We run build-and-fly courses and lend the kits to schools for a term at a time.
We need a palm-sized quadcopter kit with propeller guards, which pupils build, fly, crash and hand back.

1. Volume is 300 kits a year. It is a cheap product, and cost matters in every choice.
2. A beginner of twelve builds it in half an hour with bare hands: no tools, soldering or liquid glue.
3. Ready to fly with its guards, it fits a tray pocket of 130 x 130 mm, 40 mm deep, and weighs no more than 75 g.
4. It runs on one 3.7 V lithium cell. The pack is charged off the craft by our USB leads, which have a two-way BT2.0 connector.
5. A charge gives ten minutes of gentle flight, at a mean of 14 W.
6. A pupil can change the pack in a minute with the guards on.
7. It also lifts a 5 g tag taped underneath.
8. It obeys our 2.4 GHz handsets across a hall, 50 m away. They limit its speed to 3 m/s.
9. It is flown indoors at 10 to 30 °C, often with several packs in a row.
10. It will meet walls all day. After drifting into one at 0.5 m/s it must fly on, with no blade touching its guard. We want the same at the full 3 m/s; tell us if that can't be had.
11. The motors stop by themselves when the link is lost or a propeller is blocked.
12. A teacher can replace one motor, one propeller or the guard without taking the rest apart.

## Design

**Lifting 62 g on one cell**

I budget 62 g ready to fly, so each rotor holds up 15.5 g, or 0.152 N. A 45.5 mm propeller sweeps 1,626 mm². The ideal hover power is 0.152 N × 6.2 m/s of downwash = 0.95 W. A propeller this small, with a frame below it, wastes about half, so the shaft needs 1.8 W. At 34,500 rpm that is 0.5 mN m.

A brushed coreless motor, 8 mm across and 16 long, gives 0.63 mN m an ampere. At 0.95 A it makes 0.6 mN m, which leaves 0.1 for friction. At full throttle, 1.4 A gives 0.88 mN m against a rating of 0.9. The propeller therefore sits straight on the 1 mm shaft, without gears, and the motor's two bronze sleeves carry it. Brushless motors would last longer, but each needs a three-phase driver, and this is a cheap kit. A brushed one needs a single transistor. Its brushes wear, so the motor must be easy to change.

Four motors and 40 mA of electronics draw 3.84 A, or 14 W. A 650 mAh cell lasts 0.65 / 3.84 = 0.169 h, ten minutes to dead flat. A 900 mAh cell would weigh about 6 g more, still inside 75 g, and give twelve minutes. But I estimate 22 g of lift a rotor on a half-used cell, less 8% for the frame below: 81 g in all. With the tag on, the bigger cell leaves a ratio of 1.1, too little to catch a sinking craft. The 650 mAh cell leaves 1.2 with the tag and 1.3 without. I keep the smaller cell for now, at the price of a shorter flight.

Each diagonal carries two propellers of one hand, because four of the same hand could not hold a heading.

**Where the board and the cell go**

The shafts stand on a 60 mm square. The flight board is 25 x 27 mm, and its rounded corners lie 24.9 mm from the shafts, just outside the 22.75 mm blade tips. On a 56 mm square they would be 22 mm away, in the wash.

A one-piece frame would be lighter, but it leaves pupils little to build, and one cracked bar scraps it all. I use three PLA plates with 4 mm rims: 1.2 mm thick at the top, 1.4 for the other two, with a 4 mm gap above the bottom one for the leads.

The cell is 8 mm thick and could lie in a deeper gap between the plates. But the spacer pins leave exactly the cell's 25 mm between them, and a guard leg stands in the middle of each side, so it could not come out with the guard on. It hangs under the bottom plate instead, between cheeks and stops with 0.5 mm of play. A silicone band presses it on a foam pad with four strands of 3 N. Those 12 N are over 70 times the pack's weight. Its plug stands 9 mm out behind the frame, where two fingers reach it below the blades.

**One screw joint at each corner**

Pressing the motors straight into the plates would save parts. But each motor loses 0.95² × 0.74 = 0.67 W in its winding and about 0.36 W in friction, and PLA softens near 55 to 60 °C. A worn motor would also have to be forced out of a thin plate.

Each motor therefore goes into a PETG holder. The holder's threaded sleeve passes down through all three plates, and a PETG foot screws on from below. This one joint holds the motor, clamps the stack and makes the landing leg. Three keys in the middle plate stand in the sleeve's slots, so the holder cannot turn on its leads. The fourth slot lets the leads out. The same slots, and vents in the foot, let air reach the can.

The thread is 11 x 1.5, coarse enough to print, and 6.6 mm of it engages. The foot is 13 mm across flats, for fingers. An O-ring in its top face is squeezed by 0.2 mm and keeps load on the thread when the plastic settles. A post in the foot stops 0.5 mm short of the motor and backs it while the propeller is pressed on.

The sleeve is only 0.9 mm thick at the thread's root. I estimate that the foot seats at 0.26 N m, that firm fingers give 0.5, and that the sleeve cracks at about 0.64. A spanner would break it, and the instructions must say so.

**Rings 2.25 mm from the blades**

Four separate rings would be cheaper to replace, but each would hang from one corner. I join them in one PLA guard, where bridges, a centre cover and four legs tie them. The rings are 50 mm inside, 56 outside and 2 thick. On the outer side a skirt runs 5 mm down, past the blade tips. The legs stand between lugs on the plates and snap over teeth on the bottom plate. Pressing a leg's tip inward frees it.

I estimate the guard's side stiffness at 5 N/mm. At 0.5 m/s the craft carries 8 mJ, which moves a ring 1.8 mm, and the play at the lugs adds 0.15. At 3 m/s it carries 0.28 J, and the same sum gives over 10 mm: the ring meets the blade or cracks. A guard stiff enough would cost the lift that I have just protected.

**Making, wiring and building it**

Seven printed shapes make twenty pieces a kit. At 300 kits, moulds for seven shapes would not pay, so all are filament prints, shaped to stand on one flat face or tip without support. The foam pads are cut from sheet. Motors, propellers, pack, connectors, band and O-rings are bought.

The board sits on 2 mm of adhesive foam, which keeps vibration from its inertial sensor. Pegs locate it, and it lands on rests when a plug is pushed in. Motor leads run under the diagonals to keyed plugs. The battery leads are nipped under the rear bar, so that a tug does not reach the solder. A 31 mm wire, a quarter wave at 2.4 GHz, is the aerial.

The pupil presses eight pins into the middle plate and the top plate on to them, then sticks down the foam and board. The four motor pods drop in, and their leads are laid and plugged. The bottom plate goes on, then the feet, battery pad, pack and band. Propellers, guard and battery plug come last. To change a motor, the teacher unclips the guard, frees that motor's leads, unscrews one foot and lifts the holder out.

**Against the brief**

- Size: met, 116 x 116 x 34 mm in a pocket of 130 x 130 x 40.
- Mass: met, 62 g against 75; about 65 g if every print comes out solid.
- Pack and charging lead: met, one 3.7 V cell with a BT2.0 socket.
- Mean power: 14 W by calculation, with no margin; to be tested.
- Ten minutes: missed in practice. It takes the whole charge; with a tenth kept back it is nine minutes, and less with the tag. A question to the buyer: will that do, or is a larger cell wanted, which takes the mean past 14 W and eats into the lift?
- 5 g tag: lift ratio 1.2 on a half-used cell, by estimate; to be tested, also at 10 °C, where the cell sags more. There are 3.2 mm between cell and floor for it, but only 1.7 mm under the band's two strands, so the buyer must tell me its thickness.
- Pack change in a minute, build in half an hour: no tool is needed; the times, and the holders under strong fingers (0.5 N m against 0.64), are to be tested.
- Handsets and 50 m of radio reach: to be tested, once the buyer has named the handsets' radio protocol.
- Heat: to be tested. In a 30 °C hall I expect about 62 °C at the can and 53 °C at the hottest spot of the plates, close to PLA's limit. The first build gets a thermocouple, over several packs in a row. If the plates reach 55 °C, they must be printed in PETG.
- Wall at 0.5 m/s: to be tested; the estimate uses most of the gap, 1.95 of 2.25 mm. If a blade touches, the rings must widen, for which the tray leaves 7 mm a side.
- Wall at 3 m/s: missed, and open. Either the buyer lowers the handsets' limit to about 0.5 m/s, or the craft needs a stiffer guard and stronger motors to lift it. As drawn, the guards are for brushes and slow bumps, and they don't stop a finger from above, nor from below, where the rings stand open outside the plates. The instructions must demand safety glasses, tied-back hair and hands off until the motors are disarmed. Before release the blades must also be tried at full throttle on a dummy finger, and softer ones bought if they cut it.
- Stopping by itself: the controller cuts the motors on a lost link, and senses a blocked motor's current and cuts it within 20 ms; to be tested.
- Replacing the guard: met. A motor comes out with its holder, and the rest stays together; pushing it out of the holder and pulling a propeller off by hand are to be tested.
- Cost: not costed; bought parts and printing hours must be priced for 300 kits before release.

The model that follows still has open rings and the 650 mAh cell. I won't release it for pupils until the blades have passed on the dummy finger and the buyer has answered on the cell and the speed limit.

design.py (build123d, millimetres) builds the pieces and their assembly, and ends with product, the parts list, where each made piece names the folder of its shop programs. Its other words: bodies: what moves as one, the first standing still; joins: how the copies of a body hold; joints: a tree, each at 0 in the pose drawn; flexible: thin and springy; cables: drawn only; order: each copy with the way it comes from, and how far; show: about six seconds of the product at work; in_place: wound, tied or threaded where it sits; yearly: how many are made in a year; spec: the ratings, loads, sizes and flows of such a product; lead: screwed in along its way; drives: what moves each axis; tools: tool points with their payload; balances: it walks, flies, swims or balances. Part 1 of 2:

FILE: design.py
"""Kit quadcopter: three printed plates, four coreless motors in screwed holders, a flight board and a snap-on guard."""

import math

from build123d import *


# ---- Rotors: name, corner, direction seen from above, angle of the blades, angle of the holder's head
PITCH = 60
HALF = PITCH / 2
CCW, CW = 1, -1
ROTORS = [
    ("front right", 1, 1, CCW, 135, 37),
    ("rear right", 1, -1, CW, 52, 42),
    ("rear left", -1, -1, CCW, 135, 37),
    ("front left", -1, 1, CW, 44, 41),
]

# ---- Plates
TOP_T, MIDDLE_T, BOTTOM_T, PLATE_GAP = 1.2, 1.4, 1.4, 4
BAR_W = 4
RIM_IN = PITCH - BAR_W
PAD_W, PAD_L = 31, 28
DIAGONAL_W = 3
WINDOW_R, BOTTOM_WINDOW_R, PAD_ROOT_R = 2.2, 0.6, 3
BOSS_D = 14
SLEEVE_HOLE = 11.3
LOBE_D, PIN_PITCH = 5, 30
BOTTOM_LOBE_D = 4.4
LEAD_IN = 0.3  # chamfer at every mouth
POCKET_IN, POCKET_W, BOTTOM_POCKET_W, POCKET_L, POCKET_R = 5, 7.6, 5, 14, 1.5  # lighten the pad and pass the battery plug
LEAD_NOTCH_X, LEAD_NOTCH_Y, LEAD_NOTCH_W = 12.4, 9.3, 1.6  # a motor's leads slip in from the pad's side
COLLAR_NOTCH, NOTCH_ROOF = 5.6, 0.3  # four in each collar: air to the motor, and a way for its plug
GUIDE_AT, GUIDE_L, GUIDE_WAY, GUIDE_MOUTH = 12, 4, 1.6, 1  # lead guide under each diagonal, open at one side
KEY_W, KEY_IN = 1.5, 4.4  # three keys in each collar stand in the holder's slots and take the foot's torque
LUG_W, LUG_L, LUG_PLAY = 1.8, 1.8, 0.15  # on every plate, each side of a leg: the guard can neither turn nor shift
CATCH_W, CATCH_L, CATCH_PLAY = 4, 1.2, 0.1  # a square tooth on each bar of the bottom plate, in a pocket of the leg
NIP_T, NIP_SQUEEZE = 2.4, 0.2  # two cheeks under the rear bar nip the battery leads' insulation
PEG_X, PEG_Y, PEG_D, PEG_H = 10, 10.8, 2, 4  # locate the board
PEG_SEAT_D, REST_W, REST_T, REST_GAP = 3.2, 23, 1.2, 0.3  # the board lands on these when a plug is pushed in

# ---- Levels above the floor
FOOT_H = 12.6
BOTTOM_Z = FOOT_H
MIDDLE_Z = BOTTOM_Z + BOTTOM_T + PLATE_GAP
TOP_Z = MIDDLE_Z + MIDDLE_T
DECK_Z = TOP_Z + TOP_T
HEIGHT, BLADE_Z = 34, 30.2

# ---- Plate pin: a spacer with a peg at each end, pushed into all three plates
PIN_D, PIN_TIP_D, PIN_TIP_L = 2, 1, 2.4
PIN_FOOT_D, PIN_FLARE_PLAY = 2.6, 0.15  # the flare stays clear of the hole's mouth, so that the feet cannot wedge it in
PIN_GRIP = 0.07  # each hole is a hexagon that much tighter than its peg: it holds the stack until the feet are on

# ---- Guard
RING_OD, RING_ID, RING_T = 56, 50, 2
SKIRT_H, SKIRT_START, SKIRT_FULL, SKIRT_R = 5, 11, 18, 8
SKIRT_EDGE = 2
BRIDGE_AT, BRIDGE_W, BRIDGE_R, BRIDGE_SPAN, BRIDGE_BLEND = 46.8, 2, 26, 22, 6
COVER_W = 26
COVER_T = 1
LAMP_SLOT_W, LAMP_SLOT_Y = 1.1, -6.8
LAMP_SLOTS = [(5.4, 11.2, 110), (-2.4, 3, 70)]
LEG_W, LEG_T, LEG_PLAY = 8.4, 2, 0.1
RIB_W, RIB_DEPTH = 1.6, 2.4  # stiffen each leg, under the rings
BRACE_W, BRACE_H, BRACE_IN, BRACE_ARC = 1.2, 1.6, 26, 110  # under each ring from leg to leg: holds the legs' roots square
LEG_SLOT_W, LEG_SLOT_TOP, LEG_SLOT_L = 4, 3, 14
SHOULDER, LEG_LAND, LEG_RAMP, LEG_TIP_W = 1.3, 0.4, 2.7, 4.4  # the shoulder lands on the top plate; the tip's ramp leans 26 degrees

# ---- Motor: coreless type 816
MOTOR_D, MOTOR_L, MOTOR_EDGE = 8, 16, 0.4
SHAFT_D, SHAFT_OUT = 1, 8
NOSE_D, NOSE_H = 2.8, 0.5
CAN_WALL, TUBE_D, TUBE_L = 0.35, 2.6, 11.6
BUSH_D, BUSH_L, BUSH_PLAY = 2, 1.5, 0.04
MAGNET_D, MAGNET_L, MAGNET_DROP = 6, 10, 1.2
COIL_OD, COIL_ID, COIL_DROP = 7, 6.3, 1
SPIDER_DROP, SPIDER_T, COMMUTATOR_D, COMMUTATOR_L = 11.8, 0.9, 1.6, 1.8
CAP_H, CAP_FLOOR, CAP_WALL = 2.8, 1, 0.7
BRUSH_T, BRUSH_W, BRUSH_DROP = 0.15, 0.6, 13.9
TERMINAL_Y = 2.3  # where the leads leave the end cap

# ---- Motor holder and foot, with a printed thread 11 x 1.5
HEAD_AF, HEAD_H, HEAD_CORNER_R, HEAD_EDGE_R = 12, 5.4, 2.2, 1.2
OPENING_D, LIP_T = 5.2, 1.6
THREAD_D, THREAD_PITCH, THREAD_DEPTH, THREAD_PLAY, THREAD_OVER = 11, 1.5, 0.6, 0.2, 0.05
THREAD_START, THREAD_TURNS = 3.6, 7  # above the floor; 7 mm engage, and the sleeve would part before they strip
MOTOR_BORE, BORE_RELIEF_D, BORE_RELIEF_L, SLEEVE_L = 7.97, 8.2, 2.2, 15.4  # a push fit in the head; the jaws lie on the can down to its tail
SLEEVE_SLOT_W, SLEEVE_SLOT_L, SLEEVE_SLOT_ANGLE = 1.8, 14.5, 5  # ways for keys, leads and air
FLUTE_W, FLUTE_D, FLUTE_RISE = 2.4, 9, 0.5  # the slots run on as flutes to the opening
FOOT_AF, FOOT_HEX_Z, FOOT_KNEE_Z, FOOT_TIP_D = 13, 7, 3.6, 6.4  # flats for the fingers: it is tightened without a tool
FLANGE_D, FLANGE_H = 15, 1.2
LOCK_D, LOCK_CORD, GROOVE_D, GROOVE_H, GROOVE_NIP = 11, 1, 13.5, 0.8, 12.9  # O-ring 11 x 1, squeezed by a fifth: its 35 N keep the foot tight
FOOT_BORE_L, FOOT_FLOOR, FOOT_FLOOR_D, VENT_W, VENT_H = 9.2, 1.6, 6.4, 2.6, 1.6
POST_D, POST_BORE, POST_GAP = 3, 1.2, 0.5  # backs the motor while its propeller is pressed on
THREAD_FLAT = THREAD_PITCH / 2 - THREAD_DEPTH
MOTOR_Z = DECK_Z + HEAD_H - LIP_T

# ---- Propeller: bought as 45 mm, drawn about the blades' middle plane
PROP_D, PROP_PITCH, ROOT_ANGLE = 45.5, 23, 26
HUB_D, HUB_UP, HUB_DOWN, HUB_BAND = 4, 2.4, 1.6, 1
SPIGOT_D, SPIGOT_L = 2.8, 1
HUB_BORE, HUB_GRIP, HUB_MOUTH = 1.05, 0.97, 1.5  # three flats in the bore grip the shaft: about 35 N to push on
DRAFT, BLADE_EDGE, CAMBER = 1, 0.08, 0.06  # the camber is a share of the chord
BLADE_ROOT = 1.2
BLADE_WIDTHS = [2.3, 3.7, 4.1, 4, 3.7, 3.3, 2.9, 2.4, 1.9]  # at even steps from root to tip
BLADE_LAGS = [0, 0.3, 0.3, 0.3, 0.3, 0.2, 0.2, 0.1, 0]  # how far the chord's middle trails the blade's axis
BLADE_THICKS = [1, 0.6, 0.45, 0.4, 0.35, 0.3, 0.25, 0.22, 0.2]
BLADE_RADII = [BLADE_ROOT + k * (PROP_D / 2 - BLADE_ROOT) / (len(BLADE_WIDTHS) - 1) for k in range(len(BLADE_WIDTHS))]

# ---- Battery: pouch cell 802538, in a bay under the bottom plate
CELL_T, CELL_W, CELL_L, CELL_R = 8, 25, 38, 2.4
CELL_FRONT = 16
TERRACE_L, TERRACE_W, TERRACE_T, TERRACE_R = 4.5, 20, 6, 1.5
TAPE_RIM, TAPE_H = 1.1, 0.6
GRIP_W, GRIP_L, GRIP_T, GRIP_R, CELL_DROP = 10, 26, 2, 2, 1.4  # foam between plate and cell, free and squeezed
BAY_PLAY, BAY_MOUTH = 0.5, 0.6  # all round the largest cell; it swells downward, against the band
CHEEK_Y, CHEEK_W, CHEEK_T, CHEEK_TIP, CHEEK_H = 10.4, 4.8, 2.4, 1.4, 6
STOP_T, STOP_W, STOP_H, STOP_ARM, STOP_RIB = 1.4, 22, 6, 4, 0.8
STRUT_W, STRUT_PAD_X, STRUT_BAR_X = 2.4, 10.8, 5.7  # from the pad to the rear bar, under the rings; each carries a rear stop
HEEL_ROOT, HEEL_TIP, HEEL_H = 4.4, 1.6, 7  # the rear stops
BAND_D, BAND_Y, BAND_BEND, BAND_EYE, BAND_SLIT = 1.5, 5.5, 1.4, 2, 1.1  # a ring 20 x 2 stretched by 70%: 3 N in each of its four strands
BAND_X = (CELL_W + BAND_D) / 2
CELL_Z = BOTTOM_Z - CELL_DROP - CELL_T
CELL_BACK = CELL_FRONT - CELL_L

# ---- Flight board and its connectors
BOARD_W, BOARD_L, BOARD_T, BOARD_R, PEG_HOLE = 25, 27, 0.8, 2, 2.2
FOAM_W, FOAM_L, FOAM_T, FOAM_R = 8, 20, 2, 1
BOARD_Z = DECK_Z + FOAM_T
PARTS_Z = BOARD_Z + BOARD_T
SOCKET_X, SOCKET_FRONT_Y, SOCKET_REAR_Y = 9.2, 5.4, -0.2
PICO_PITCH, PICO_W, PICO_L, PICO_H, PICO_OFFSET = 1.2, 4.2, 4.5, 1.55, 0.27  # Molex Pico-EZmate 78171 and 78172
PICO_WALL, PICO_KEY, PICO_WAY, PICO_PIN = 0.4, 0.8, 2, 0.3
POWER_X, POWER_Y, POWER_HOLE = -8.8, -5.3, 1.1  # where the battery leads are soldered in
BT_X, BT_Z = -5, CELL_Z + CELL_T / 2  # BT2.0, on edge at the cell's tail: the plug stands 9 mm out behind the frame, 19 mm below the blades
BT_PITCH, BT_W, BT_H, BT_BASE, BT_PLUG_L = 2, 3.6, 5.6, 5.5, 13.5
BT_WALL, BT_DEPTH, BT_KEY, BT_PIN, BT_FLUTE, BT_FLUTES = 0.5, 4.8, 1.4, 1, 0.6, 5
AERIAL_X, AERIAL_Y, AERIAL_D, AERIAL_HOLE, AERIAL_L, AERIAL_RISE, AERIAL_R = -6.8, 11.6, 0.6, 0.7, 31, 6.5, 2
LEAD_D, LEAD_BEND, LEAD_SPREAD = 0.6, 2, 0.72  # AWG 28
POWER_LEAD_D, POWER_BEND, POWER_SLACK = 1.3, 4, 3  # AWG 22; the loop rolls back by half of the plug's travel

PIN_PLACES = [p for a in (-PIN_PITCH / 2, PIN_PITCH / 2) for b in (-HALF, HALF) for p in ((a, b), (b, a))]
SLEEVE_PLACES = [(sx * HALF, sy * HALF) for _, sx, sy, *_ in ROTORS]
PEG_PLACES = [(-PEG_X, PEG_Y), (PEG_X, PEG_Y)]
UP = (Align.CENTER, Align.CENTER, Align.MIN)
DOWN = (Align.CENTER, Align.CENTER, Align.MAX)


def inward(sx, sy):
    """Angle of the diagonal that runs from this corner to the centre pad."""
    return math.degrees(math.atan2(-sy * (HALF - PAD_L / 2), -sx * (HALF - PAD_W / 2)))


def holder_angle(sx, sy, head):
    """The holder's turn: its head at the given angle, and a slot of its sleeve toward the diagonal."""
    turns = [head + 60 * k for k in range(6)]
    return min(turns, key=lambda a: abs((a + SLEEVE_SLOT_ANGLE - inward(sx, sy) + 45) % 90 - 45))


def slot_angle(sx, sy, head):
    """Angle of the sleeve's slot that takes the leads."""
    return inward(sx, sy) + (holder_angle(sx, sy, head) + SLEEVE_SLOT_ANGLE - inward(sx, sy) + 45) % 90 - 45


def socket_place(sx, sy):
    """Place of this corner's motor socket, and its turn: the leads leave it outward."""
    return sx * SOCKET_X, SOCKET_FRONT_Y if sy > 0 else SOCKET_REAR_Y, 90 * sx


def pin_pair(x, y, turn, pitch):
    """Pins 1 and 2 of a two-way connector."""
    return [(x + s * pitch / 2 * math.cos(math.radians(turn)), y + s * pitch / 2 * math.sin(math.radians(turn))) for s in (-1, 1)]


CORNERS = [Location((sx * HALF, sy * HALF), inward(sx, sy)) for _, sx, sy, *_ in ROTORS]


def plate_outline(window_r=WINDOW_R, lobe_d=LOBE_D, pocket_w=POCKET_W):
    """What the three plates share: rim, diagonals, centre pad, bosses, lobes, lugs and pockets."""
    with BuildSketch() as outline:
        Rectangle(PITCH + BAR_W, PITCH + BAR_W)
        Rectangle(RIM_IN, RIM_IN, mode=Mode.SUBTRACT)
        Rectangle(PAD_W, PAD_L)
        with Locations(*CORNERS):
            Rectangle(HALF, DIAGONAL_W, align=(Align.MIN, Align.CENTER))
        window_corners = [v for wire in outline.face().inner_wires() for v in wire.vertices()]
        fillet([v for v in window_corners if abs(v.X) > PAD_W / 2 + 1], window_r)
        fillet([v for v in outline.vertices() if abs(v.X) < PAD_W / 2 + 1 and abs(v.Y) < PAD_L / 2 + 1], PAD_ROOT_R)
        with Locations(*CORNERS):
            Circle(BOSS_D / 2)
        with Locations(*PIN_PLACES):
            Circle(lobe_d / 2)
        with PolarLocations(RIM_IN / 2, 4), GridLocations(0, LEG_W + 2 * LUG_PLAY + LUG_W, 1, 2):
            RectangleRounded(2 * LUG_L, LUG_W, LEAD_IN)
        with GridLocations(2 * POCKET_IN + pocket_w, 0, 2, 1):
            RectangleRounded(pocket_w, POCKET_L, POCKET_R, mode=Mode.SUBTRACT)
    return outline.sketch


def mouths(places, z, below=False):
    """Places for holes that are entered at the height z, from above or from below."""
    return [Location((x, y, z), (180 if below else 0, 0, 0)) for x, y in places]


def hole_rims(part, z, *diameters):
    """Round edges of these diameters at the height z."""
    rounds = part.edges().filter_by(GeomType.CIRCLE).filter_by_position(Axis.Z, z - 0.01, z + 0.01)
    return [e for e in rounds if e.is_closed and any(abs(2 * e.radius - d) < 0.001 for d in diameters)]


def three_flats(d, across):
    """A hole of the diameter d, with three flats that touch the smaller circle."""
    with BuildSketch() as hole:
        Circle(d / 2)
        RegularPolygon(across / 2, 3, major_radius=False, mode=Mode.INTERSECT)
    return hole.sketch


def pin_hole(d, length):
    """The room for a peg that is pushed in downward at z = 0, with its lead-in."""
    with BuildPart() as hole:
        with BuildSketch():
            RegularPolygon((d - PIN_GRIP) / 2, 6, major_radius=False)
        extrude(amount=-length)
        Cone(d / 2 - LEAD_IN, d / 2 + LEAD_IN, 2 * LEAD_IN, align=DOWN)
    return hole.part


def lead_notches():
    """Ways for the motors' leads through the pads of the two upper plates."""
    with BuildSketch() as ways:
        with GridLocations(PAD_W, 2 * LEAD_NOTCH_Y, 2, 2):
            SlotOverall(PAD_W - 2 * LEAD_NOTCH_X, LEAD_NOTCH_W)
    return ways.sketch


def make_top_plate():
    outline, ways, hole = plate_outline(), lead_notches(), pin_hole(PIN_D, TOP_T)
    with BuildPart() as plate:
        extrude(outline, TOP_T)
        extrude(ways, TOP_T, mode=Mode.SUBTRACT)
        with Locations(*mouths(SLEEVE_PLACES, 0, below=True)):
            CounterSinkHole(SLEEVE_HOLE / 2, SLEEVE_HOLE / 2 + LEAD_IN, counter_sink_angle=90)
        with Locations(*mouths(PIN_PLACES, 0, below=True)):
            add(hole, mode=Mode.SUBTRACT)
        with Locations(*[(x, y, TOP_T) for x, y in PEG_PLACES]):
            Cylinder(PEG_D / 2, PEG_H, align=UP)
            Cylinder(PEG_SEAT_D / 2, FOAM_T - REST_GAP, align=UP)
        with Locations((0, (REST_T - PAD_L) / 2, TOP_T)):
            Box(REST_W, REST_T, FOAM_T - REST_GAP, align=UP)
        chamfer(hole_rims(plate, TOP_T + PEG_H, PEG_D), LEAD_IN)
    return plate.part


def make_middle_plate():
    outline, ways, hole = plate_outline(), lead_notches(), pin_hole(PIN_D, MIDDLE_T)
    with BuildPart() as key:
        with Locations((KEY_IN, 0)):
            Box(SLEEVE_HOLE / 2 + LEAD_IN - KEY_IN, KEY_W, MIDDLE_T, align=(Align.MIN, Align.CENTER, Align.MIN))
        chamfer(key.edges().filter_by(Axis.X).group_by(Axis.Z)[-1], LEAD_IN)
    with BuildPart() as plate:
        extrude(outline, MIDDLE_T)
        extrude(ways, MIDDLE_T, mode=Mode.SUBTRACT)
        with Locations(*CORNERS):  # the collars, and one cheek of each lead guide, keep the bottom plate at its distance
            Cylinder(BOSS_D / 2, PLATE_GAP, align=DOWN)
            with Locations((GUIDE_AT, 0)):
                Box(GUIDE_L, DIAGONAL_W, PLATE_GAP, align=DOWN)
                Box(GUIDE_L, GUIDE_WAY, PLATE_GAP, align=DOWN, mode=Mode.SUBTRACT)
            with Locations((GUIDE_AT, DIAGONAL_W / 2, -PLATE_GAP)):
                Box(GUIDE_L, DIAGONAL_W, GUIDE_MOUTH, align=UP, mode=Mode.SUBTRACT)
        with Locations(*mouths(SLEEVE_PLACES, MIDDLE_T)):
            CounterSinkHole(SLEEVE_HOLE / 2, SLEEVE_HOLE / 2 + LEAD_IN, counter_sink_angle=90)
        with Locations(*mouths(PIN_PLACES, 0, below=True)):
            add(hole, mode=Mode.SUBTRACT)
        with BuildSketch(Plane.XY.offset(-PLATE_GAP)):
            with Locations(*CORNERS), PolarLocations(0, 2, 0, 180):
                Rectangle(BOSS_D + 1, COLLAR_NOTCH)
        extrude(amount=PLATE_GAP - NOTCH_ROOF, mode=Mode.SUBTRACT)
        with Locations(*[Location((sx * HALF, sy * HALF), slot_angle(sx, sy, head)) for _, sx, sy, _, _, head in ROTORS]), PolarLocations(0, 3, 90, 270):
            add(key.part)  # none in the slot that takes the leads
        with Locations((BT_X, -HALF)), GridLocations(POWER_LEAD_D - NIP_SQUEEZE + NIP_T, 0, 2, 1):
            Box(NIP_T, BAR_W - 2 * LEAD_IN, PLATE_GAP - LEAD_IN, align=DOWN)
        chamfer(plate.edges().filter_by(Axis.Y).filter_by_position(Axis.Z, LEAD_IN / 2 - PLATE_GAP, 2 * LEAD_IN - PLATE_GAP), LEAD_IN)
    return plate.part


def strut(sx, heel):
    """A strut from the bottom plate's pad to its rear bar, on the side sx, with a stop for the cell whose face stands at y = heel."""
    pad, bar = -PAD_L / 2, -RIM_IN / 2
    with BuildPart() as beam:
        with BuildSketch(Plane.YZ):
            Polygon((pad, BOTTOM_T), (bar, BOTTOM_T), (bar, 0), (heel - HEEL_ROOT, 0), (heel - HEEL_TIP, -HEEL_H), (heel - BAY_MOUTH, -HEEL_H),
                    (heel, 2 * BAY_MOUTH - HEEL_H), (heel, -STOP_RIB), (pad, -STOP_RIB), align=None)
        extrude(amount=PAD_W, both=True)
        with BuildSketch():
            left = [(sx * STRUT_PAD_X - STRUT_W / 2, pad), (sx * STRUT_BAR_X - STRUT_W / 2, bar)]
            Polygon(*left, *[(x + STRUT_W, y) for x, y in reversed(left)], align=None)
        extrude(amount=HEEL_H, both=True, mode=Mode.INTERSECT)
    return beam.part


def make_bottom_plate():
    outline, hole = plate_outline(BOTTOM_WINDOW_R, BOTTOM_LOBE_D, BOTTOM_POCKET_W), pin_hole(PIN_FOOT_D, BOTTOM_T)
    side, front = CELL_W / 2 + BAY_PLAY, CELL_FRONT + BAY_PLAY
    struts = [strut(-1, CELL_BACK + TERRACE_L - BAY_PLAY), strut(1, CELL_BACK - BAY_PLAY)]  # stops behind the pouch's left shoulder, and behind the protection board
    with BuildPart() as plate:
        extrude(outline, BOTTOM_T)
        with Locations(*mouths(SLEEVE_PLACES, BOTTOM_T)):
            CounterSinkHole(SLEEVE_HOLE / 2, SLEEVE_HOLE / 2 + LEAD_IN, counter_sink_angle=90)
        with Locations(*mouths(PIN_PLACES, BOTTOM_T)):
            add(hole, mode=Mode.SUBTRACT)
        with BuildSketch(*[Plane.XZ.rotated((0, 0, 90 * k)) for k in range(4)]):  # the guard's catches: square below, with a lead-in above
            Polygon((RIM_IN / 2, 0), (RIM_IN / 2, BOTTOM_T), (RIM_IN / 2 - CATCH_L + LEAD_IN, BOTTOM_T), (RIM_IN / 2 - CATCH_L, BOTTOM_T - 2 * LEAD_IN), (RIM_IN / 2 - CATCH_L, 0), align=None)
        extrude(amount=CATCH_W / 2, both=True)
        with BuildSketch(Plane.XZ.offset(CHEEK_Y), Plane.XZ.offset(-CHEEK_Y)):  # two cheeks on each side of the cell
            Polygon((side, 0), (side, 2 * BAY_MOUTH - CHEEK_H), (side + BAY_MOUTH, -CHEEK_H), (side + CHEEK_TIP, -CHEEK_H), (side + CHEEK_T, 0), align=None)
            mirror(about=Plane.YZ)
        extrude(amount=CHEEK_W / 2, both=True)
        with Locations((0, CHEEK_Y, -STOP_RIB)), GridLocations(STOP_W - STOP_ARM, 0, 2, 1):  # two arms reach from the pad to the front stop
            Box(STOP_ARM, front - CHEEK_Y, STOP_RIB + BOTTOM_T, align=(Align.CENTER, Align.MIN, Align.MIN))
        with BuildSketch(Plane.YZ):
            Polygon((front, BOTTOM_T), (front, 2 * BAY_MOUTH - STOP_H), (front + BAY_MOUTH, -STOP_H), (front + STOP_T, -STOP_H), (front + STOP_T, BOTTOM_T), align=None)
        extrude(amount=STOP_W / 2, both=True)
        add(struts)
        with Locations(((CELL_W - TERRACE_W) / 2, CELL_BACK + TERRACE_L / 2, -STOP_RIB)):  # room for the protection board
            Box(TERRACE_W + 2 * BAY_PLAY, TERRACE_L + 2 * BAY_PLAY, HEEL_H, align=DOWN, mode=Mode.SUBTRACT)
        with BuildSketch():  # four eyes for the band, which is stretched in through their slits
            with GridLocations(2 * BAND_X, 2 * BAND_Y, 2, 2):
                Circle(BAND_EYE / 2)
            with GridLocations(PAD_W, 2 * BAND_Y, 2, 2):
                Rectangle(PAD_W - 2 * BAND_X, BAND_SLIT)
        extrude(amount=BOTTOM_T, mode=Mode.SUBTRACT)
    return plate.part


def make_plate_pin():
    flare, shoulder, neck = BOTTOM_T - LEAD_IN + PIN_FLARE_PLAY, MIDDLE_Z - BOTTOM_Z, DECK_Z - BOTTOM_Z
    with BuildPart() as pin:
        with BuildSketch(Plane.XZ):
            Polygon((0, 0), (PIN_FOOT_D / 2, 0), (PIN_FOOT_D / 2, flare), (LOBE_D / 2, flare + (LOBE_D - PIN_FOOT_D) / 2), (LOBE_D / 2, shoulder), (PIN_D / 2, shoulder),
                    (PIN_D / 2, neck), (PIN_TIP_D / 2, neck + PIN_TIP_L), (0, neck + PIN_TIP_L), align=None)
        revolve(axis=Axis.Z)
        fillet(pin.edges().filter_by(GeomType.CIRCLE).group_by(Axis.Z)[-1], LEAD_IN)
    return pin.part


def thread_turn(inner, outer, flat_at_inner):
    """One right-handed turn of the thread's section, with flanks at 45 degrees; its flat lies at the inner or the outer radius."""
    wide = THREAD_FLAT + 2 * (outer - inner)
    at_inner, at_outer = (THREAD_FLAT, wide) if flat_at_inner else (wide, THREAD_FLAT)
    with BuildPart() as turn:
        with BuildLine():
            Helix(THREAD_PITCH, THREAD_PITCH, inner)
        with BuildSketch(Plane.XZ):
            Polygon((inner, -at_inner / 2), (outer, -at_outer / 2), (outer, at_outer / 2), (inner, at_inner / 2), align=None)
        sweep(is_frenet=True)
    return turn.part


def make_motor_holder():
    groove = thread_turn(THREAD_D / 2 - THREAD_DEPTH, THREAD_D / 2 + THREAD_OVER, True)
    root = SLEEVE_SLOT_L - SLEEVE_L
    with BuildPart() as slot:  # of one width all along: the jaws carry the foot's torque up to the keys
        with Locations((0, 0, root)):
            Box(2 * THREAD_D, SLEEVE_SLOT_W, SLEEVE_SLOT_L, align=DOWN)
            Box(FLUTE_D, FLUTE_W, HEAD_H - LIP_T + FLUTE_RISE - root, align=UP)
    with BuildPart() as holder:
        with BuildSketch() as head:
            RegularPolygon(HEAD_AF / 2, 6, major_radius=False)
            fillet(head.vertices(), HEAD_CORNER_R)
        extrude(amount=HEAD_H)
        fillet(holder.edges().group_by(Axis.Z)[-1], HEAD_EDGE_R)
        Cylinder(THREAD_D / 2, SLEEVE_L, align=DOWN)
        Cylinder(OPENING_D / 2, HEAD_H, align=UP, mode=Mode.SUBTRACT)
        with Locations((0, 0, HEAD_H - LIP_T)):
            Cylinder(MOTOR_BORE / 2, HEAD_H + SLEEVE_L, align=DOWN, mode=Mode.SUBTRACT)
            Cylinder(BORE_RELIEF_D / 2, BORE_RELIEF_L, align=DOWN, mode=Mode.SUBTRACT)
        chamfer(hole_rims(holder, -SLEEVE_L, MOTOR_BORE, THREAD_D) + hole_rims(holder, HEAD_H, OPENING_D), LEAD_IN)
        for k in range(THREAD_TURNS):
            with Locations((0, 0, THREAD_START + k * THREAD_PITCH - DECK_Z)):
                add(groove, mode=Mode.SUBTRACT)
        with PolarLocations(0, 2, SLEEVE_SLOT_ANGLE, 180):  # four slots: three go over the collar's keys, and the one with the leads faces the diagonal
            add(slot.part, mode=Mode.SUBTRACT)
    return holder.part


def make_foot():
    core = THREAD_D / 2 - THREAD_DEPTH + THREAD_PLAY
    groove = thread_turn(core - THREAD_OVER, THREAD_D / 2 + THREAD_PLAY, False)
    seat, flare = three_flats(GROOVE_D, GROOVE_NIP), FLANGE_D - FOOT_AF
    with BuildPart() as foot:
        with BuildSketch(Plane.XZ):
            Polygon((0, 0), (FOOT_TIP_D / 2, 0), (FOOT_AF / 2 - THREAD_OVER, FOOT_KNEE_Z), (FOOT_AF / 2 - THREAD_OVER, FOOT_HEX_Z - flare), (FLANGE_D / 2, FOOT_HEX_Z),
                    (FLANGE_D / 2, FOOT_H), (0, FOOT_H), align=None)
        revolve(axis=Axis.Z)
        with BuildSketch():
            RegularPolygon(FOOT_AF / 2, 6, major_radius=False)
        extrude(amount=FOOT_H, mode=Mode.INTERSECT)
        with BuildSketch(Plane.XZ):  # the flange, over a cone that needs no support
            Polygon((0, FOOT_H), (0, FOOT_H - FLANGE_H - FLANGE_D / 2), (FLANGE_D / 2, FOOT_H - FLANGE_H), (FLANGE_D / 2, FOOT_H), align=None)
        revolve(axis=Axis.Z)
        with BuildSketch(Plane.XZ):  # the thread's core, and room below the sleeve's end
            Polygon((0, FOOT_FLOOR), (FOOT_FLOOR_D / 2, FOOT_FLOOR), (core, FOOT_H - FOOT_BORE_L), (core, FOOT_H), (0, FOOT_H), align=None)
        revolve(axis=Axis.Z, mode=Mode.SUBTRACT)
        with BuildSketch(Plane.XY.offset(FOOT_H)):  # the lock ring's seat: three flats keep the ring in it
            add(seat)
        extrude(amount=-GROOVE_H, mode=Mode.SUBTRACT)
        chamfer(hole_rims(foot, FOOT_H - GROOVE_H, 2 * core), LEAD_IN)
        with Locations((0, 0, FOOT_FLOOR)):
            with PolarLocations(0, 2, 0, 180):  # vents
                Box(BOSS_D, VENT_W, VENT_H, align=UP, mode=Mode.SUBTRACT)
            Cylinder(POST_D / 2, MOTOR_Z - MOTOR_L - POST_GAP - FOOT_FLOOR, align=UP)
        Hole(POST_BORE / 2)
        for k in range(THREAD_TURNS):  # drawn tight, the flanks wedge the sleeve's jaws on the can
            with Locations((0, 0, THREAD_START + (k + 0.5) * THREAD_PITCH - THREAD_PLAY)):
                add(groove, mode=Mode.SUBTRACT)
    return foot.part


def make_lock_ring():
    with BuildPart() as ring:
        Torus((LOCK_D + LOCK_CORD) / 2, LOCK_CORD / 2)
    return ring.part


def make_guard():
    face = RIM_IN / 2 - LEG_PLAY
    deck, under = DECK_Z - HEIGHT, BOTTOM_Z - HEIGHT
    ledge = under - CATCH_PLAY
    tip = ledge - LEG_LAND - LEG_RAMP
    with BuildPart() as skirt:  # the deeper wall on the outer side of a ring
        with BuildSketch(Plane.XZ):
            Polygon((RING_ID / 2, -RING_T), (RING_ID / 2, -SKIRT_H), (RING_ID / 2 + SKIRT_EDGE, -SKIRT_H), (RING_OD / 2, -RING_T), align=None)
        revolve(axis=Axis.Z)
        with BuildSketch(Plane.XZ) as ramp:
            Polygon((SKIRT_START, -RING_T), (SKIRT_FULL, -SKIRT_H), (RING_OD, -SKIRT_H), (RING_OD, -RING_T), align=None)
            fillet(ramp.vertices().group_by(Axis.Y)[0].sort_by(Axis.X)[0], SKIRT_R)
        extrude(amount=RING_OD, both=True, mode=Mode.INTERSECT)
    with BuildPart() as brace:
        with BuildSketch(Plane.XZ.rotated((0, 0, 180 - BRACE_ARC / 2))):
            with Locations((BRACE_IN, -RING_T)):
                Rectangle(BRACE_W, BRACE_H, align=(Align.MIN, Align.MAX))
        revolve(axis=Axis.Z, revolution_arc=BRACE_ARC)
    with BuildPart() as leg:  # the shoulder lands on the top plate; the pocket snaps over the bottom plate's catch, and lets go when the tip is pressed inward
        with BuildSketch(Plane.XZ):
            Polygon((face - LEG_T, 0), (face - LEG_T, tip), (face - CATCH_L - CATCH_PLAY, tip), (face, tip + LEG_RAMP), (face, deck),
                    (face + SHOULDER, deck), (face + SHOULDER, deck + SHOULDER / 2), (face, deck + 2 * SHOULDER), (face, 0), align=None)
        extrude(amount=LEG_W / 2, both=True)
        with BuildSketch(Plane.YZ):  # the tip narrows, to find its way between the lugs
            Polygon((0, 0), (0, tip), (LEG_TIP_W / 2, tip), (LEG_W / 2, under), (LEG_W / 2, 0), align=None)
            mirror(about=Plane.YZ)
        extrude(amount=PITCH, mode=Mode.INTERSECT)
        with Locations((face, 0, ledge)):
            Box(2 * (CATCH_L + CATCH_PLAY), CATCH_W + 2 * LEAD_IN, BOTTOM_T + LEAD_IN, align=UP, mode=Mode.SUBTRACT)
        for y in (-LEG_W / 2, LEG_W / 2 - RIB_W):
            with BuildSketch(Plane.XZ.offset(y)):
                Polygon((face - LEG_T, -RING_T), (face - LEG_T - RIB_DEPTH, -RING_T), (face - LEG_T, under), align=None)
            extrude(amount=RIB_W)
        with BuildSketch(Plane.YZ):
            with Locations((0, -LEG_SLOT_TOP - LEG_SLOT_L / 2)):
                SlotOverall(LEG_SLOT_L, LEG_SLOT_W, rotation=90)
        extrude(amount=PITCH, mode=Mode.SUBTRACT)
    with BuildSketch() as bridge:
        with Locations((BRIDGE_AT + BRIDGE_R, 0)):
            Circle(BRIDGE_R + BRIDGE_W)
            Circle(BRIDGE_R, mode=Mode.SUBTRACT)
        with Locations((BRIDGE_AT, 0)):
            Rectangle(BRIDGE_SPAN, BRIDGE_SPAN, mode=Mode.INTERSECT)
    with BuildPart() as guard:
        with BuildSketch() as rings:
            with GridLocations(PITCH, PITCH, 2, 2):
                Circle(RING_OD / 2)
            with PolarLocations(0, 4):
                add(bridge.sketch)
            fillet([v for v in rings.face().outer_wire().vertices() if min(abs(v.X), abs(v.Y)) < BRIDGE_SPAN / 2 and max(abs(v.X), abs(v.Y)) > BRIDGE_AT], BRIDGE_BLEND)
        extrude(amount=-RING_T)
        with BuildSketch():
            Rectangle(COVER_W, COVER_W)
            for x, length, angle in LAMP_SLOTS:
                with Locations(Location((x, LAMP_SLOT_Y), angle) * Pos(length / 2, 0)):
                    SlotCenterToCenter(length, LAMP_SLOT_W, mode=Mode.SUBTRACT)
        extrude(amount=-COVER_T)
        with GridLocations(PITCH, PITCH, 2, 2):
            Hole(RING_ID / 2)
        with PolarLocations(HALF * math.sqrt(2), 4, 45):
            add([skirt.part, brace.part])
        with PolarLocations(0, 4):
            add(leg.part)
    return guard.part


def make_propeller_ccw():
    bore = three_flats(HUB_BORE, HUB_GRIP)
    with BuildPart() as blade:
        for r, width, lag, thick in zip(BLADE_RADII, BLADE_WIDTHS, BLADE_LAGS, BLADE_THICKS):
            angle = min(math.degrees(math.atan(PROP_PITCH / (2 * math.pi * r))), ROOT_ANGLE)
            half, edge = width / 2 / math.cos(math.radians(angle)), BLADE_EDGE / 2
            back, belly = (2 * half * CAMBER + s * (thick / 2 - edge) for s in (1, -1))
            with BuildSketch(Plane.YZ.offset(r) * Location((-lag, 0), angle)):
                with BuildLine():  # a thin arch, hollow below, thickest a third behind the leading edge
                    Line((half, -edge), (half, edge))
                    Bezier((half, edge), (0.8 * half, edge + back * 4 / 3), (-0.2 * half, edge + back * 4 / 3), (-half, edge))
                    Line((-half, edge), (-half, -edge))
                    Bezier((-half, -edge), (-0.2 * half, belly * 4 / 3 - edge), (0.5 * half, belly * 4 / 3 - edge), (half, -edge))
                make_face()
        loft()
    taper = math.tan(math.radians(DRAFT))
    with BuildPart() as propeller:
        with BuildSketch(Plane.XZ):
            Polygon((0, HUB_UP), (0, -HUB_DOWN - SPIGOT_L), (SPIGOT_D / 2 - SPIGOT_L * taper, -HUB_DOWN - SPIGOT_L), (SPIGOT_D / 2, -HUB_DOWN),
                    (HUB_D / 2, -HUB_DOWN), (HUB_D / 2, HUB_BAND), (HUB_D / 2 - (HUB_UP - HUB_BAND) * taper, HUB_UP), align=None)
        revolve(axis=Axis.Z)
        with PolarLocations(0, 2):
            add(blade.part)
        extrude(bore, HUB_UP + HUB_DOWN, both=True, mode=Mode.SUBTRACT)
        with Locations(*mouths([(0, 0)], HUB_UP), *mouths([(0, 0)], -HUB_DOWN - SPIGOT_L, below=True)):
            Cone(HUB_GRIP / 4, HUB_MOUTH / 2, HUB_GRIP, align=DOWN, mode=Mode.SUBTRACT)
    return propeller.part


def make_propeller_cw():
    ccw = make_propeller_ccw()  # two are of the other hand, or the craft could not hold its heading
    with BuildPart() as propeller:
        mirror(ccw, about=Plane.XZ)
    return propeller.part


def make_foam_pad():
    with BuildPart() as pad:
        with BuildSketch():
            RectangleRounded(FOAM_W, FOAM_L, FOAM_R)
        extrude(amount=FOAM_T)
    return pad.part


def make_battery_pad():
    with BuildPart() as pad:  # drawn at its free thickness
        with BuildSketch():
            RectangleRounded(GRIP_W, GRIP_L, GRIP_R)
        extrude(amount=GRIP_T)
    return pad.part


def make_retaining_band():
    over, under = BOTTOM_Z + BOTTOM_T + BAND_D / 2 - CELL_Z, -BAND_D / 2
    left = [(-BAND_X, -BAND_Y, under), (-BAND_X, -BAND_Y, over), (-BAND_X, BAND_Y, over), (-BAND_X, BAND_Y, under)]
    with BuildPart() as band:  # as stretched: hooked over the plate on each side, and twice under the cell
        with BuildLine() as loop:
            FilletPolyline(*left, *[(-x, -y, z) for x, y, z in left], radius=[CELL_R + BAND_D / 2, BAND_BEND, BAND_BEND, CELL_R + BAND_D / 2] * 2, close=True)
        with BuildSketch(Plane(loop.line @ 0, z_dir=loop.line % 0)):
            Circle(BAND_D / 2)
        sweep()
    return band.part


def make_flight_board():
    with BuildPart() as board:
        with BuildSketch():
            RectangleRounded(BOARD_W, BOARD_L, BOARD_R)
        extrude(amount=BOARD_T)
        with Locations(*PEG_PLACES):
            Hole(PEG_HOLE / 2)
        with Locations(*pin_pair(POWER_X, POWER_Y, 0, BT_PITCH)):
            Hole(POWER_HOLE / 2)
        with Locations((AERIAL_X, AERIAL_Y)):
            Hole(AERIAL_HOLE / 2)
    return board.part


# ---- The bought motor; its can's front face lies on z = 0

def make_motor_can():
    with BuildPart() as can:
        Cylinder(MOTOR_D / 2, MOTOR_L, align=DOWN)
        fillet(can.edges().group_by(Axis.Z)[-1], MOTOR_EDGE)
        with Locations((0, 0, -CAN_WALL)):
            Cylinder(MOTOR_D / 2 - CAN_WALL, MOTOR_L, align=DOWN, mode=Mode.SUBTRACT)
        Cylinder(NOSE_D / 2, NOSE_H, align=UP)
        Cylinder(TUBE_D / 2, TUBE_L, align=DOWN)
        Hole(BUSH_D / 2)
    return can.part


def make_motor_magnet():
    with BuildPart() as magnet:
        Cylinder(MAGNET_D / 2, MAGNET_L, align=DOWN)
        Hole(TUBE_D / 2)
    return magnet.part


def make_motor_bearing():
    with BuildPart() as bush:
        Cylinder(BUSH_D / 2, BUSH_L, align=DOWN)
        Hole((SHAFT_D + BUSH_PLAY) / 2)
    return bush.part


def make_motor_washer():
    with BuildPart() as washer:  # takes the propeller's pull, between the hub and the rear bearing
        Cylinder(BUSH_D / 2, SPIDER_DROP - TUBE_L - BUSH_PLAY, align=DOWN)
        Hole((SHAFT_D + BUSH_PLAY) / 2)
    return washer.part


def make_motor_end_cap():
    with BuildPart() as cap:
        Cylinder(MOTOR_D / 2 - CAN_WALL, CAP_H, align=UP)
        with Locations((0, 0, CAP_FLOOR)):
            Cylinder(MOTOR_D / 2 - CAN_WALL - CAP_WALL, CAP_H, align=UP, mode=Mode.SUBTRACT)
        with Locations((0, 0, CAP_FLOOR)), PolarLocations(math.hypot(TERMINAL_Y, COMMUTATOR_D / 2), 2, 90 - math.degrees(math.atan2(COMMUTATOR_D / 2, TERMINAL_Y))):
            Cylinder(CAP_WALL, MOTOR_L - BRUSH_DROP - BRUSH_W - CAP_FLOOR, align=UP)  # brush posts
    return cap.part


def make_motor_brush():
    with BuildPart() as brush:
        with Locations((COMMUTATOR_D / 2, TERMINAL_Y, -BRUSH_DROP)):
            Box(BRUSH_T, TERMINAL_Y + COMMUTATOR_D / 2, BRUSH_W, align=(Align.MIN, Align.MAX, Align.MAX))
    return brush.part


def make_motor_shaft():
    with BuildPart() as shaft:  # with the moulded hub and the commutator; its rear end runs on the end cap
        with Locations((0, 0, SHAFT_OUT)):
            Cylinder(SHAFT_D / 2, SHAFT_OUT + MOTOR_L - CAP_FLOOR - BUSH_PLAY, align=DOWN)
        chamfer(shaft.edges().group_by(Axis.Z)[-1], SHAFT_D / 10)
        with Locations((0, 0, -SPIDER_DROP)):
            Cylinder(COIL_ID / 2, SPIDER_T, align=DOWN)
            Cylinder(COMMUTATOR_D / 2, SPIDER_T + COMMUTATOR_L, align=DOWN)
    return shaft.part


def make_motor_coil():
    with BuildPart() as coil:
        with Locations((0, 0, -COIL_DROP)):
            Cylinder(COIL_OD / 2, SPIDER_DROP + SPIDER_T - COIL_DROP, align=DOWN)
        Hole(COIL_ID / 2)
    return coil.part


# ---- The bought battery, connectors and aerial

def make_battery_cell():
    with BuildPart() as cell:
        with BuildSketch(Plane.XZ):
            RectangleRounded(CELL_W, CELL_T, CELL_R, align=(Align.CENTER, Align.MIN))
        extrude(amount=CELL_L - TERRACE_L)
        fillet(cell.faces().filter_by(Axis.Y).edges(), CELL_R / 3)
    return cell.part


def make_battery_protection():
    with BuildPart() as terrace:  # the pouch's sealed end, with the protection board under its tape
        with BuildSketch(Plane.XY.offset((CELL_T - TERRACE_T) / 2)) as plan:
            with Locations(((CELL_W - TERRACE_W) / 2, -CELL_L)):
                Rectangle(TERRACE_W, TERRACE_L, align=(Align.CENTER, Align.MIN))
            fillet(plan.vertices().group_by(Axis.Y)[0], TERRACE_R)
        extrude(amount=TERRACE_T)
        with BuildSketch(Plane.XY.offset((CELL_T + TERRACE_T) / 2)):
            with Locations(((CELL_W - TERRACE_W) / 2, TAPE_RIM - CELL_L)):
                RectangleRounded(TERRACE_W - 2 * TAPE_RIM, TERRACE_L - TAPE_RIM, TAPE_H, align=(Align.CENTER, Align.MIN))
        extrude(amount=TAPE_H)
        fillet(terrace.edges().group_by(Axis.Z)[-1], TAPE_H * 2 / 3)
    return terrace.part


def pico_mouth():
    """Plan of the Pico-EZmate's mouth, with the way for its key."""
    with BuildSketch(Plane.XY.offset(PICO_WALL)) as mouth:
        with Locations((0, -PICO_OFFSET)):
            Rectangle(PICO_W - 2 * PICO_WALL, PICO_L - 2 * PICO_WALL)
            Rectangle(PICO_KEY, PICO_L / 2, align=(Align.CENTER, Align.MIN))
    return mouth.sketch


def make_motor_socket():
    mouth = pico_mouth()
    with BuildPart() as socket:  # the plug is pressed in from above, and its leads leave toward -y
        with Locations((0, -PICO_OFFSET)):
            Box(PICO_W, PICO_L, PICO_H, align=UP)
        extrude(mouth, PICO_H, mode=Mode.SUBTRACT)
        with Locations((0, 0, PICO_WALL)):
            Box(PICO_WAY, PICO_L, PICO_H, align=(Align.CENTER, Align.MAX, Align.MIN), mode=Mode.SUBTRACT)
        with GridLocations(PICO_PITCH, 0, 2, 1):
            Cylinder(PICO_PIN / 2, PICO_H - PICO_WALL, align=UP)
    return socket.part


def make_motor_plug():
    mouth = pico_mouth()
    with BuildPart() as plug:
        extrude(mouth, PICO_H - PICO_WALL)
        chamfer(plug.edges().group_by(Axis.Z)[0], PICO_WALL / 3)
        with GridLocations(PICO_PITCH, 0, 2, 1):
            Cylinder(PICO_PIN / 2, PICO_H - PICO_WALL, align=UP, mode=Mode.SUBTRACT)
    return plug.part


def bt_nose():
    """Section of the BT2.0 socket's nose, with its key."""
    with BuildSketch(Plane.XZ.offset(BT_BASE)) as nose:
        Rectangle(BT_W - 2 * BT_WALL, BT_H - 2 * BT_WALL)
        Rectangle(BT_KEY, BT_H / 2, align=(Align.CENTER, Align.MIN))
    return nose.sketch


def bt_pins():
    """Section of the two contacts, at the end of that nose."""
    with BuildSketch(Plane.XZ.offset(BT_BASE + BT_DEPTH)) as pins:
        with GridLocations(0, BT_PITCH, 1, 2):
            Circle(BT_PIN / 2)
    return pins.sketch


def make_battery_socket():
    nose, pins = bt_nose(), bt_pins()
    with BuildPart() as socket:  # on the pack: its live contacts lie sunk in the nose
        Box(BT_W, BT_BASE, BT_H, align=(Align.CENTER, Align.MAX, Align.CENTER))
        extrude(nose, BT_DEPTH)
        chamfer(socket.faces().sort_by(Axis.Y)[0].edges(), LEAD_IN)
        extrude(pins, -BT_DEPTH, mode=Mode.SUBTRACT)
        with BuildSketch(Plane.XZ), GridLocations(0, BT_PITCH, 1, 2):  # ways for the pack's two leads
            Circle((BT_PITCH - BT_WALL) / 2)
        extrude(amount=BT_BASE - BT_WALL, mode=Mode.SUBTRACT)
    return socket.part


def make_battery_plug():
    nose, pins = bt_nose(), bt_pins()
    with BuildPart() as plug:  # on the board's leads, with a fluted grip
        with Locations((0, -BT_BASE, 0)):
            Box(BT_W, BT_PLUG_L, BT_H, align=(Align.CENTER, Align.MAX, Align.CENTER))
        extrude(nose, BT_DEPTH, mode=Mode.SUBTRACT)
        extrude(pins, BT_WALL - BT_DEPTH)
        with Locations((0, -BT_BASE - (BT_DEPTH + BT_PLUG_L) / 2)), GridLocations(BT_W, (BT_PLUG_L - BT_DEPTH) / (BT_FLUTES + 1), 2, BT_FLUTES):
            Cylinder(BT_FLUTE / 2, BT_H, mode=Mode.SUBTRACT)
    return plug.part


def make_aerial():
    with BuildPart() as aerial:  # a quarter wave at 2.4 GHz, laid back under the cover
        with BuildLine(Plane.YZ):
            FilletPolyline((0, -BOARD_T), (0, AERIAL_RISE), (AERIAL_RISE - AERIAL_L, AERIAL_RISE), radius=AERIAL_R)
        with BuildSketch(Plane.XY.offset(-BOARD_T)):
            Circle(AERIAL_D / 2)
        sweep()
    return aerial.part


# ---- Leads

def lead(corners, d, radius, finish):
    """A cable on the frame along straight runs, with a bend of this radius at each corner."""
    corners = [Vector(c) for c in corners]
    ways = [(b - a).normalized() for a, b in zip(corners, corners[1:])]
    through = [(corners[0], ways[0])]
    for corner, before, after in zip(corners[1:], ways, ways[1:]):
        reach = radius * math.tan(math.radians(before.get_angle(after)) / 2)
        through += [(corner - before * reach, before), (corner + after * reach, after)]
    through.append((corners[-1], ways[-1]))
    kept = [now for now, last in zip(through, [None, *through]) if last is None or (now[0] - last[0]).length > d / 2]
    return {"d": d, "finish": finish, "through": [["frame", [round(v, 3) for v in at], [round(v, 3) for v in way]] for at, way in kept]}


def motor_leads(sx, sy, turning, head):
    """From the end cap round inside the sleeve, up its slot, along the diagonal, up through the pad's notch, and beside the board to the plug."""
    motor = Location((sx * HALF, sy * HALF), slot_angle(sx, sy, head))
    diagonal = Location((sx * HALF, sy * HALF), inward(sx, sy))
    tail, run, plug = MOTOR_Z - MOTOR_L, MIDDLE_Z - PLATE_GAP / 2, PARTS_Z + (PICO_WALL + PICO_H) / 2
    riser = (MOTOR_D / 2 + THREAD_D / 2 - THREAD_DEPTH + THREAD_PLAY) / 2
    mouth = SOCKET_X + PICO_OFFSET + PICO_L / 2 - PICO_WALL
    lane = sx * (mouth + LEAD_BEND)
    pins = sorted(pin_pair(*socket_place(sx, sy), PICO_PITCH), key=lambda p: -sy * p[1])
    colours = ("white plastic", "black plastic") if turning == CCW else ("red plastic", "blue plastic")
    leads = []
    for k, ((_, y), colour) in enumerate(zip(pins, colours[::sx * sy])):
        side, notch = sx * sy * (2 * k - 1), sy * (LEAD_NOTCH_Y + (0.5 - k) * LEAD_SPREAD)
        across = side * LEAD_SPREAD / 2
        start = diagonal * Pos(0, across)
        corners = [(motor * Pos(0, side * TERMINAL_Y, tail)).position, (motor * Pos(0, side * TERMINAL_Y, tail - LEAD_BEND)).position,
                   (motor * Pos(riser, across, tail - LEAD_BEND)).position, (motor * Pos(riser, across, run)).position,
                   (start * Pos(GUIDE_AT - GUIDE_L, 0, run)).position, (start * Pos(GUIDE_AT + GUIDE_L, 0, run)).position,
                   (lane, notch, run), (lane, notch, BOARD_Z - k * LEAD_SPREAD), (lane, y, plug), (sx * mouth, y, plug)]
        leads.append(lead(corners, LEAD_D, LEAD_BEND, colour))
    return leads

def battery_leads():
    """From the board down through the left pocket, back between the plates and through the nip, one over the other, and round in a loop to the plug.
    The pack's own two run from its protection board straight into its socket."""
    run, back = MIDDLE_Z - PLATE_GAP / 2, CELL_BACK - BT_BASE - BT_PLUG_L
    leads = []
    for k, ((x, y), colour) in enumerate(zip(pin_pair(POWER_X, POWER_Y, 0, BT_PITCH), ("red plastic", "black plastic"))):
        high, low = MIDDLE_Z - (k + 0.5) * POWER_LEAD_D, BT_Z + (k - 0.5) * BT_PITCH
        radius = (high - low) / 2
        inside = lead([(x, y, BOARD_Z), (x, y, run), (x, -PAD_L / 2 - k * POWER_LEAD_D, run), (BT_X, BAR_W - RIM_IN / 2, high), (BT_X, -HALF, high)], POWER_LEAD_D, POWER_BEND, colour)
        bight = back - POWER_SLACK - radius
        loop = lead([(BT_X, -HALF, high), (BT_X, bight, high), (BT_X, bight, low), (BT_X, back, low)], POWER_LEAD_D, radius, colour)
        leads.append(inside | {"through": inside["through"] + loop["through"][1:]})
        leads.append(lead([(BT_X, CELL_BACK, low), (BT_X, CELL_BACK - BT_BASE + BT_WALL, low)], POWER_LEAD_D, POWER_BEND, colour))
    return leads


if __name__ == "__main__":
    pin, holder, foot, ring, foam = make_plate_pin(), make_motor_holder(), make_foot(), make_lock_ring(), make_foam_pad()
    can, magnet, bearing, end_cap = make_motor_can(), make_motor_magnet(), make_motor_bearing(), make_motor_end_cap()
    washer, brush, shaft, coil = make_motor_washer(), make_motor_brush(), make_motor_shaft(), make_motor_coil()
    ccw, cw, socket, plug = make_propeller_ccw(), make_propeller_cw(), make_motor_socket(), make_motor_plug()
    motors = [Location((sx * HALF, sy * HALF, MOTOR_Z), slot_angle(sx, sy, head)) for _, sx, sy, _, _, head in ROTORS]
    blades = [(turning, Location((sx * HALF, sy * HALF, BLADE_Z), angle)) for _, sx, sy, turning, angle, _ in ROTORS]
    sockets = [Location((x, y, PARTS_Z), turn) for x, y, turn in (socket_place(sx, sy) for _, sx, sy, *_ in ROTORS)]
    assembly = Compound(children=[
        Location((0, 0, MIDDLE_Z)) * make_middle_plate(),  # Middle plate-1
        Location((0, 0, TOP_Z)) * make_top_plate(),  # Top plate-1
        Location((0, 0, BOTTOM_Z)) * make_bottom_plate(),  # Bottom plate-1
        *[Location((x, y, BOTTOM_Z)) * pin for x, y in PIN_PLACES],  # Plate pin
        *[Location((sx * HALF, sy * HALF, DECK_Z), holder_angle(sx, sy, head)) * holder for _, sx, sy, _, _, head in ROTORS],  # Motor holder
        *[Location((sx * HALF, sy * HALF, 0), holder_angle(sx, sy, head)) * foot for _, sx, sy, _, _, head in ROTORS],  # Foot
        *[Location((x, y, FOOT_H - GROOVE_H / 2)) * ring for x, y in SLEEVE_PLACES],  # Lock ring
        *[place * can for place in motors],  # Motor can
        *[place * Pos(0, 0, -MAGNET_DROP) * magnet for place in motors],  # Motor magnet
        *[place * Pos(0, 0, z) * bearing for place in motors for z in (NOSE_H, BUSH_L - TUBE_L)],  # Motor bearing
        *[place * Pos(0, 0, -TUBE_L) * washer for place in motors],  # Motor washer
        *[place * Pos(0, 0, -MOTOR_L) * end_cap for place in motors],  # Motor end cap
        *[place * Rot(0, 0, turn) * brush for place in motors for turn in (0, 180)],  # Motor brush
        *[place * shaft for place in motors],  # Motor shaft
        *[place * coil for place in motors],  # Motor coil
        *[place * ccw for turning, place in blades if turning == CCW],  # Propeller CCW
        *[place * cw for turning, place in blades if turning == CW],  # Propeller CW
        Location((0, 0, DECK_Z)) * foam,  # Foam pad-1
        Location((0, 0, BOARD_Z)) * make_flight_board(),  # Flight board-1
        *[place * socket for place in sockets],  # Motor socket
        *[place * plug for place in sockets],  # Motor plug
        Location((BT_X, CELL_BACK, BT_Z)) * make_battery_socket(),  # Battery socket-1
        Location((BT_X, CELL_BACK, BT_Z)) * make_battery_plug(),  # Battery plug-1
        Location((AERIAL_X, AERIAL_Y, PARTS_Z)) * make_aerial(),  # Aerial-1
        Location((0, 0, BOTTOM_Z - GRIP_T)) * make_battery_pad(),  # Battery pad-1
        Location((0, CELL_FRONT, CELL_Z)) * make_battery_cell(),  # Battery cell-1
        Location((0, CELL_FRONT, CELL_Z)) * make_battery_protection(),  # Battery protection-1
        Location((0, 0, CELL_Z)) * make_retaining_band(),  # Retaining band-1
        Location((0, 0, HEIGHT)) * make_guard(),  # Guard-1
    ])

MOTOR = "coreless motor 8 x 16, shaft 1, 3.7 V, 55000 rpm, 1.5 A"
BATTERY = "lithium polymer pouch cell 802538, 3.7 V, 650 mAh, 25C, with protection board"
FOUR = range(1, len(ROTORS) + 1)
PINS = [f"Plate pin-{k}" for k in range(1, len(PIN_PLACES) + 1)]
PROPELLERS = ["Propeller CCW-1", "Propeller CW-1", "Propeller CCW-2", "Propeller CW-2"]
ABOVE, BELOW, BEHIND = [0, 0, 1], [0, 0, -1], [0, -1, 0]


def motor_parts(k):
    return [f"Motor {part}-{k}" for part in ("can", "magnet", "washer", "end cap", "shaft", "coil")] + [f"Motor {part}-{n}" for part in ("bearing", "brush") for n in (2 * k - 1, 2 * k)]


def printed_thread(male, origin):
    """Where holder and foot screw together, on the piece whose origin lies at this height."""
    return [{"male": male, "d": THREAD_D, "pitch": THREAD_PITCH, "from": [0, 0, DECK_Z - SLEEVE_L - origin], "to": [0, 0, FOOT_H - GROOVE_H - origin]}]


def spin(*turns):
    """Each rotor after so many turns in its own direction."""
    return {name: turning * 360 * n for (name, _, _, turning, *_), n in zip(ROTORS, turns)}


product = {
    "name": "Kit quadcopter with propeller guard",
    "yearly": 300,
    "pieces": {
        "Guard": {"folder": "guard", "material": "PLA", "finish": "white plastic"},
        "Top plate": {"folder": "top_plate", "material": "PLA", "finish": "#3c3c3c plastic"},
        "Middle plate": {"folder": "middle_plate", "material": "PLA", "finish": "white plastic"},
        "Bottom plate": {"folder": "bottom_plate", "material": "PLA", "finish": "black plastic"},
        "Plate pin": {"folder": "plate_pin", "material": "PLA", "finish": "white plastic"},
        "Motor holder": {"folder": "motor_holder", "material": "PETG", "finish": "#ff8a40 plastic", "threads": printed_thread(True, DECK_Z)},  # PETG for the motor's heat
        "Foot": {"folder": "foot", "material": "PETG", "finish": "white plastic", "threads": printed_thread(False, 0)},
        "Foam pad": {"folder": "foam_pad", "material": "foam", "finish": "black foam"},
        "Battery pad": {"folder": "battery_pad", "material": "foam", "finish": "black foam"},
        "Flight board": {"folder": "flight_board", "material": "FR4", "finish": "green plastic"},
        "Propeller CCW": {"bought": "propeller 45 mm, two blades, pitch 23, for a 1 mm shaft, anticlockwise", "material": "PA6", "finish": "white plastic", "grams": 0.11},
        "Propeller CW": {"bought": "propeller 45 mm, two blades, pitch 23, for a 1 mm shaft, clockwise", "material": "PA6", "finish": "white plastic", "grams": 0.11},
        "Lock ring": {"bought": f"ORING {LOCK_D}x{LOCK_CORD}", "material": "rubber NBR", "finish": "black rubber"},
        "Retaining band": {"bought": "silicone rubber band 20 x 2, 50 Shore A", "material": "silicone", "finish": "black rubber", "grams": 0.25},
        "Motor can": {"bought": MOTOR, "material": "steel, nickel plated", "finish": "nickel", "grams": 1.3},
        "Motor magnet": {"bought": MOTOR, "material": "neodymium magnet", "finish": "dark grey steel", "grams": 1.65},
        "Motor bearing": {"bought": MOTOR, "material": "sintered bronze", "finish": "bronze", "grams": 0.02},
        "Motor washer": {"bought": MOTOR, "material": "PTFE", "finish": "white plastic"},
        "Motor end cap": {"bought": MOTOR, "material": "PA6", "finish": "black plastic", "grams": 0.09},
        "Motor brush": {"bought": MOTOR, "material": "silver palladium", "finish": "silver", "flexible": True},
        "Motor shaft": {"bought": MOTOR, "material": "hardened stainless steel", "finish": "steel", "grams": 0.18},
        "Motor coil": {"bought": MOTOR, "material": "copper", "finish": "copper", "grams": 0.42},
        "Battery cell": {"bought": BATTERY, "material": "foil pouch, lithium polymer", "finish": "#8c8c88 plastic", "grams": 15.4},
        "Battery protection": {"bought": BATTERY, "material": "circuit board under foil tape", "finish": "silver foil", "grams": 0.9},
        "Battery socket": {"bought": "BT2.0 socket, 2 ways, 9 A", "material": "PA66, tinned contacts", "finish": "white plastic", "grams": 0.25},
        "Battery plug": {"bought": "BT2.0 plug with moulded grip, 2 ways, 1 mm pins, 9 A, on AWG 22 leads", "material": "PA66, tinned pins", "finish": "white plastic", "grams": 0.35},
        "Motor socket": {"bought": "Molex Pico-EZmate 78171-0002 header, 1.2 mm, 2 ways, 3 A", "material": "LCP, tinned pins", "finish": "ivory plastic", "grams": 0.03},
        "Motor plug": {"bought": "Molex Pico-EZmate 78172-0002 plug, 1.2 mm, 2 ways, 3 A", "material": "LCP, tinned contacts", "finish": "white plastic", "grams": 0.03},
        "Aerial": {"bought": "wire aerial 2.4 GHz, 31 mm", "material": "tinned copper wire", "finish": "silver", "grams": 0.06},
    },
    "bodies": {"frame": [], **{f"{name} rotor": [f"Motor shaft-{k}", f"Motor coil-{k}", propeller] for k, (name, *_), propeller in zip(FOUR, ROTORS, PROPELLERS)}},
    "joins": [
        *[[pin, f"{plate} plate-1", "press"] for pin in PINS for plate in ("Top", "Middle", "Bottom")],
        *[[f"Motor can-{k}", f"Motor holder-{k}", "press"] for k in FOUR],
        *[[propeller, f"Motor shaft-{k}", "press"] for k, propeller in zip(FOUR, PROPELLERS)],
        *[[f"Motor socket-{k}", "Flight board-1", "solder"] for k in FOUR],
        *[[f"Motor plug-{k}", f"Motor socket-{k}", "press"] for k in FOUR],  # plugs are keyed and held by their contacts' springs; they pull out by hand
        ["Battery plug-1", "Battery socket-1", "press"],  # likewise
        ["Aerial-1", "Flight board-1", "solder"],
        ["Foam pad-1", "Top plate-1", "glue"],  # both foam pads are self-adhesive
        ["Flight board-1", "Foam pad-1", "glue"],
        ["Battery protection-1", "Battery cell-1", "solder"],  # bought as one pack, with its tabs welded and taped over
        ["Battery socket-1", "Battery protection-1", "solder"],  # fitted by the pack's maker, hard against its taped end
        ["Battery pad-1", "Bottom plate-1", "glue"],
        ["Retaining band-1", "Bottom plate-1", "linked"],  # through its four eyes
        ["Retaining band-1", "Battery cell-1", "tie"],
        ["Guard-1", "Bottom plate-1", "snap"],
    ],
    "joints": [{"name": name, "type": "hinge", "on": "frame", "moves": f"{name} rotor", "at": [sx * HALF, sy * HALF, MOTOR_Z], "axis": ABOVE} for name, sx, sy, *_ in ROTORS],
    # 0.63 mN m an ampere, 0.74 ohm. A rotor hovers at 34,500 rpm and 0.95 A. With the cell's sag it lifts 26 g at 42,500 rpm and 1.4 A on a full cell,
    # and 22 g on a half-used one. The peak is the 5 A of a blocked rotor, which lasts 20 ms
    "drives": [{"joint": name, "by": [f"Motor can-{k}", f"Motor coil-{k}"], "rated": 0.0009, "peak": 0.003, "speed": 258000, "brake": False} for k, (name, *_) in zip(FOUR, ROTORS)],
    "tools": [{"on": "Bottom plate-1", "at": [0, 0, CELL_Z], "payload_kg": 0.005}],
    "balances": True,
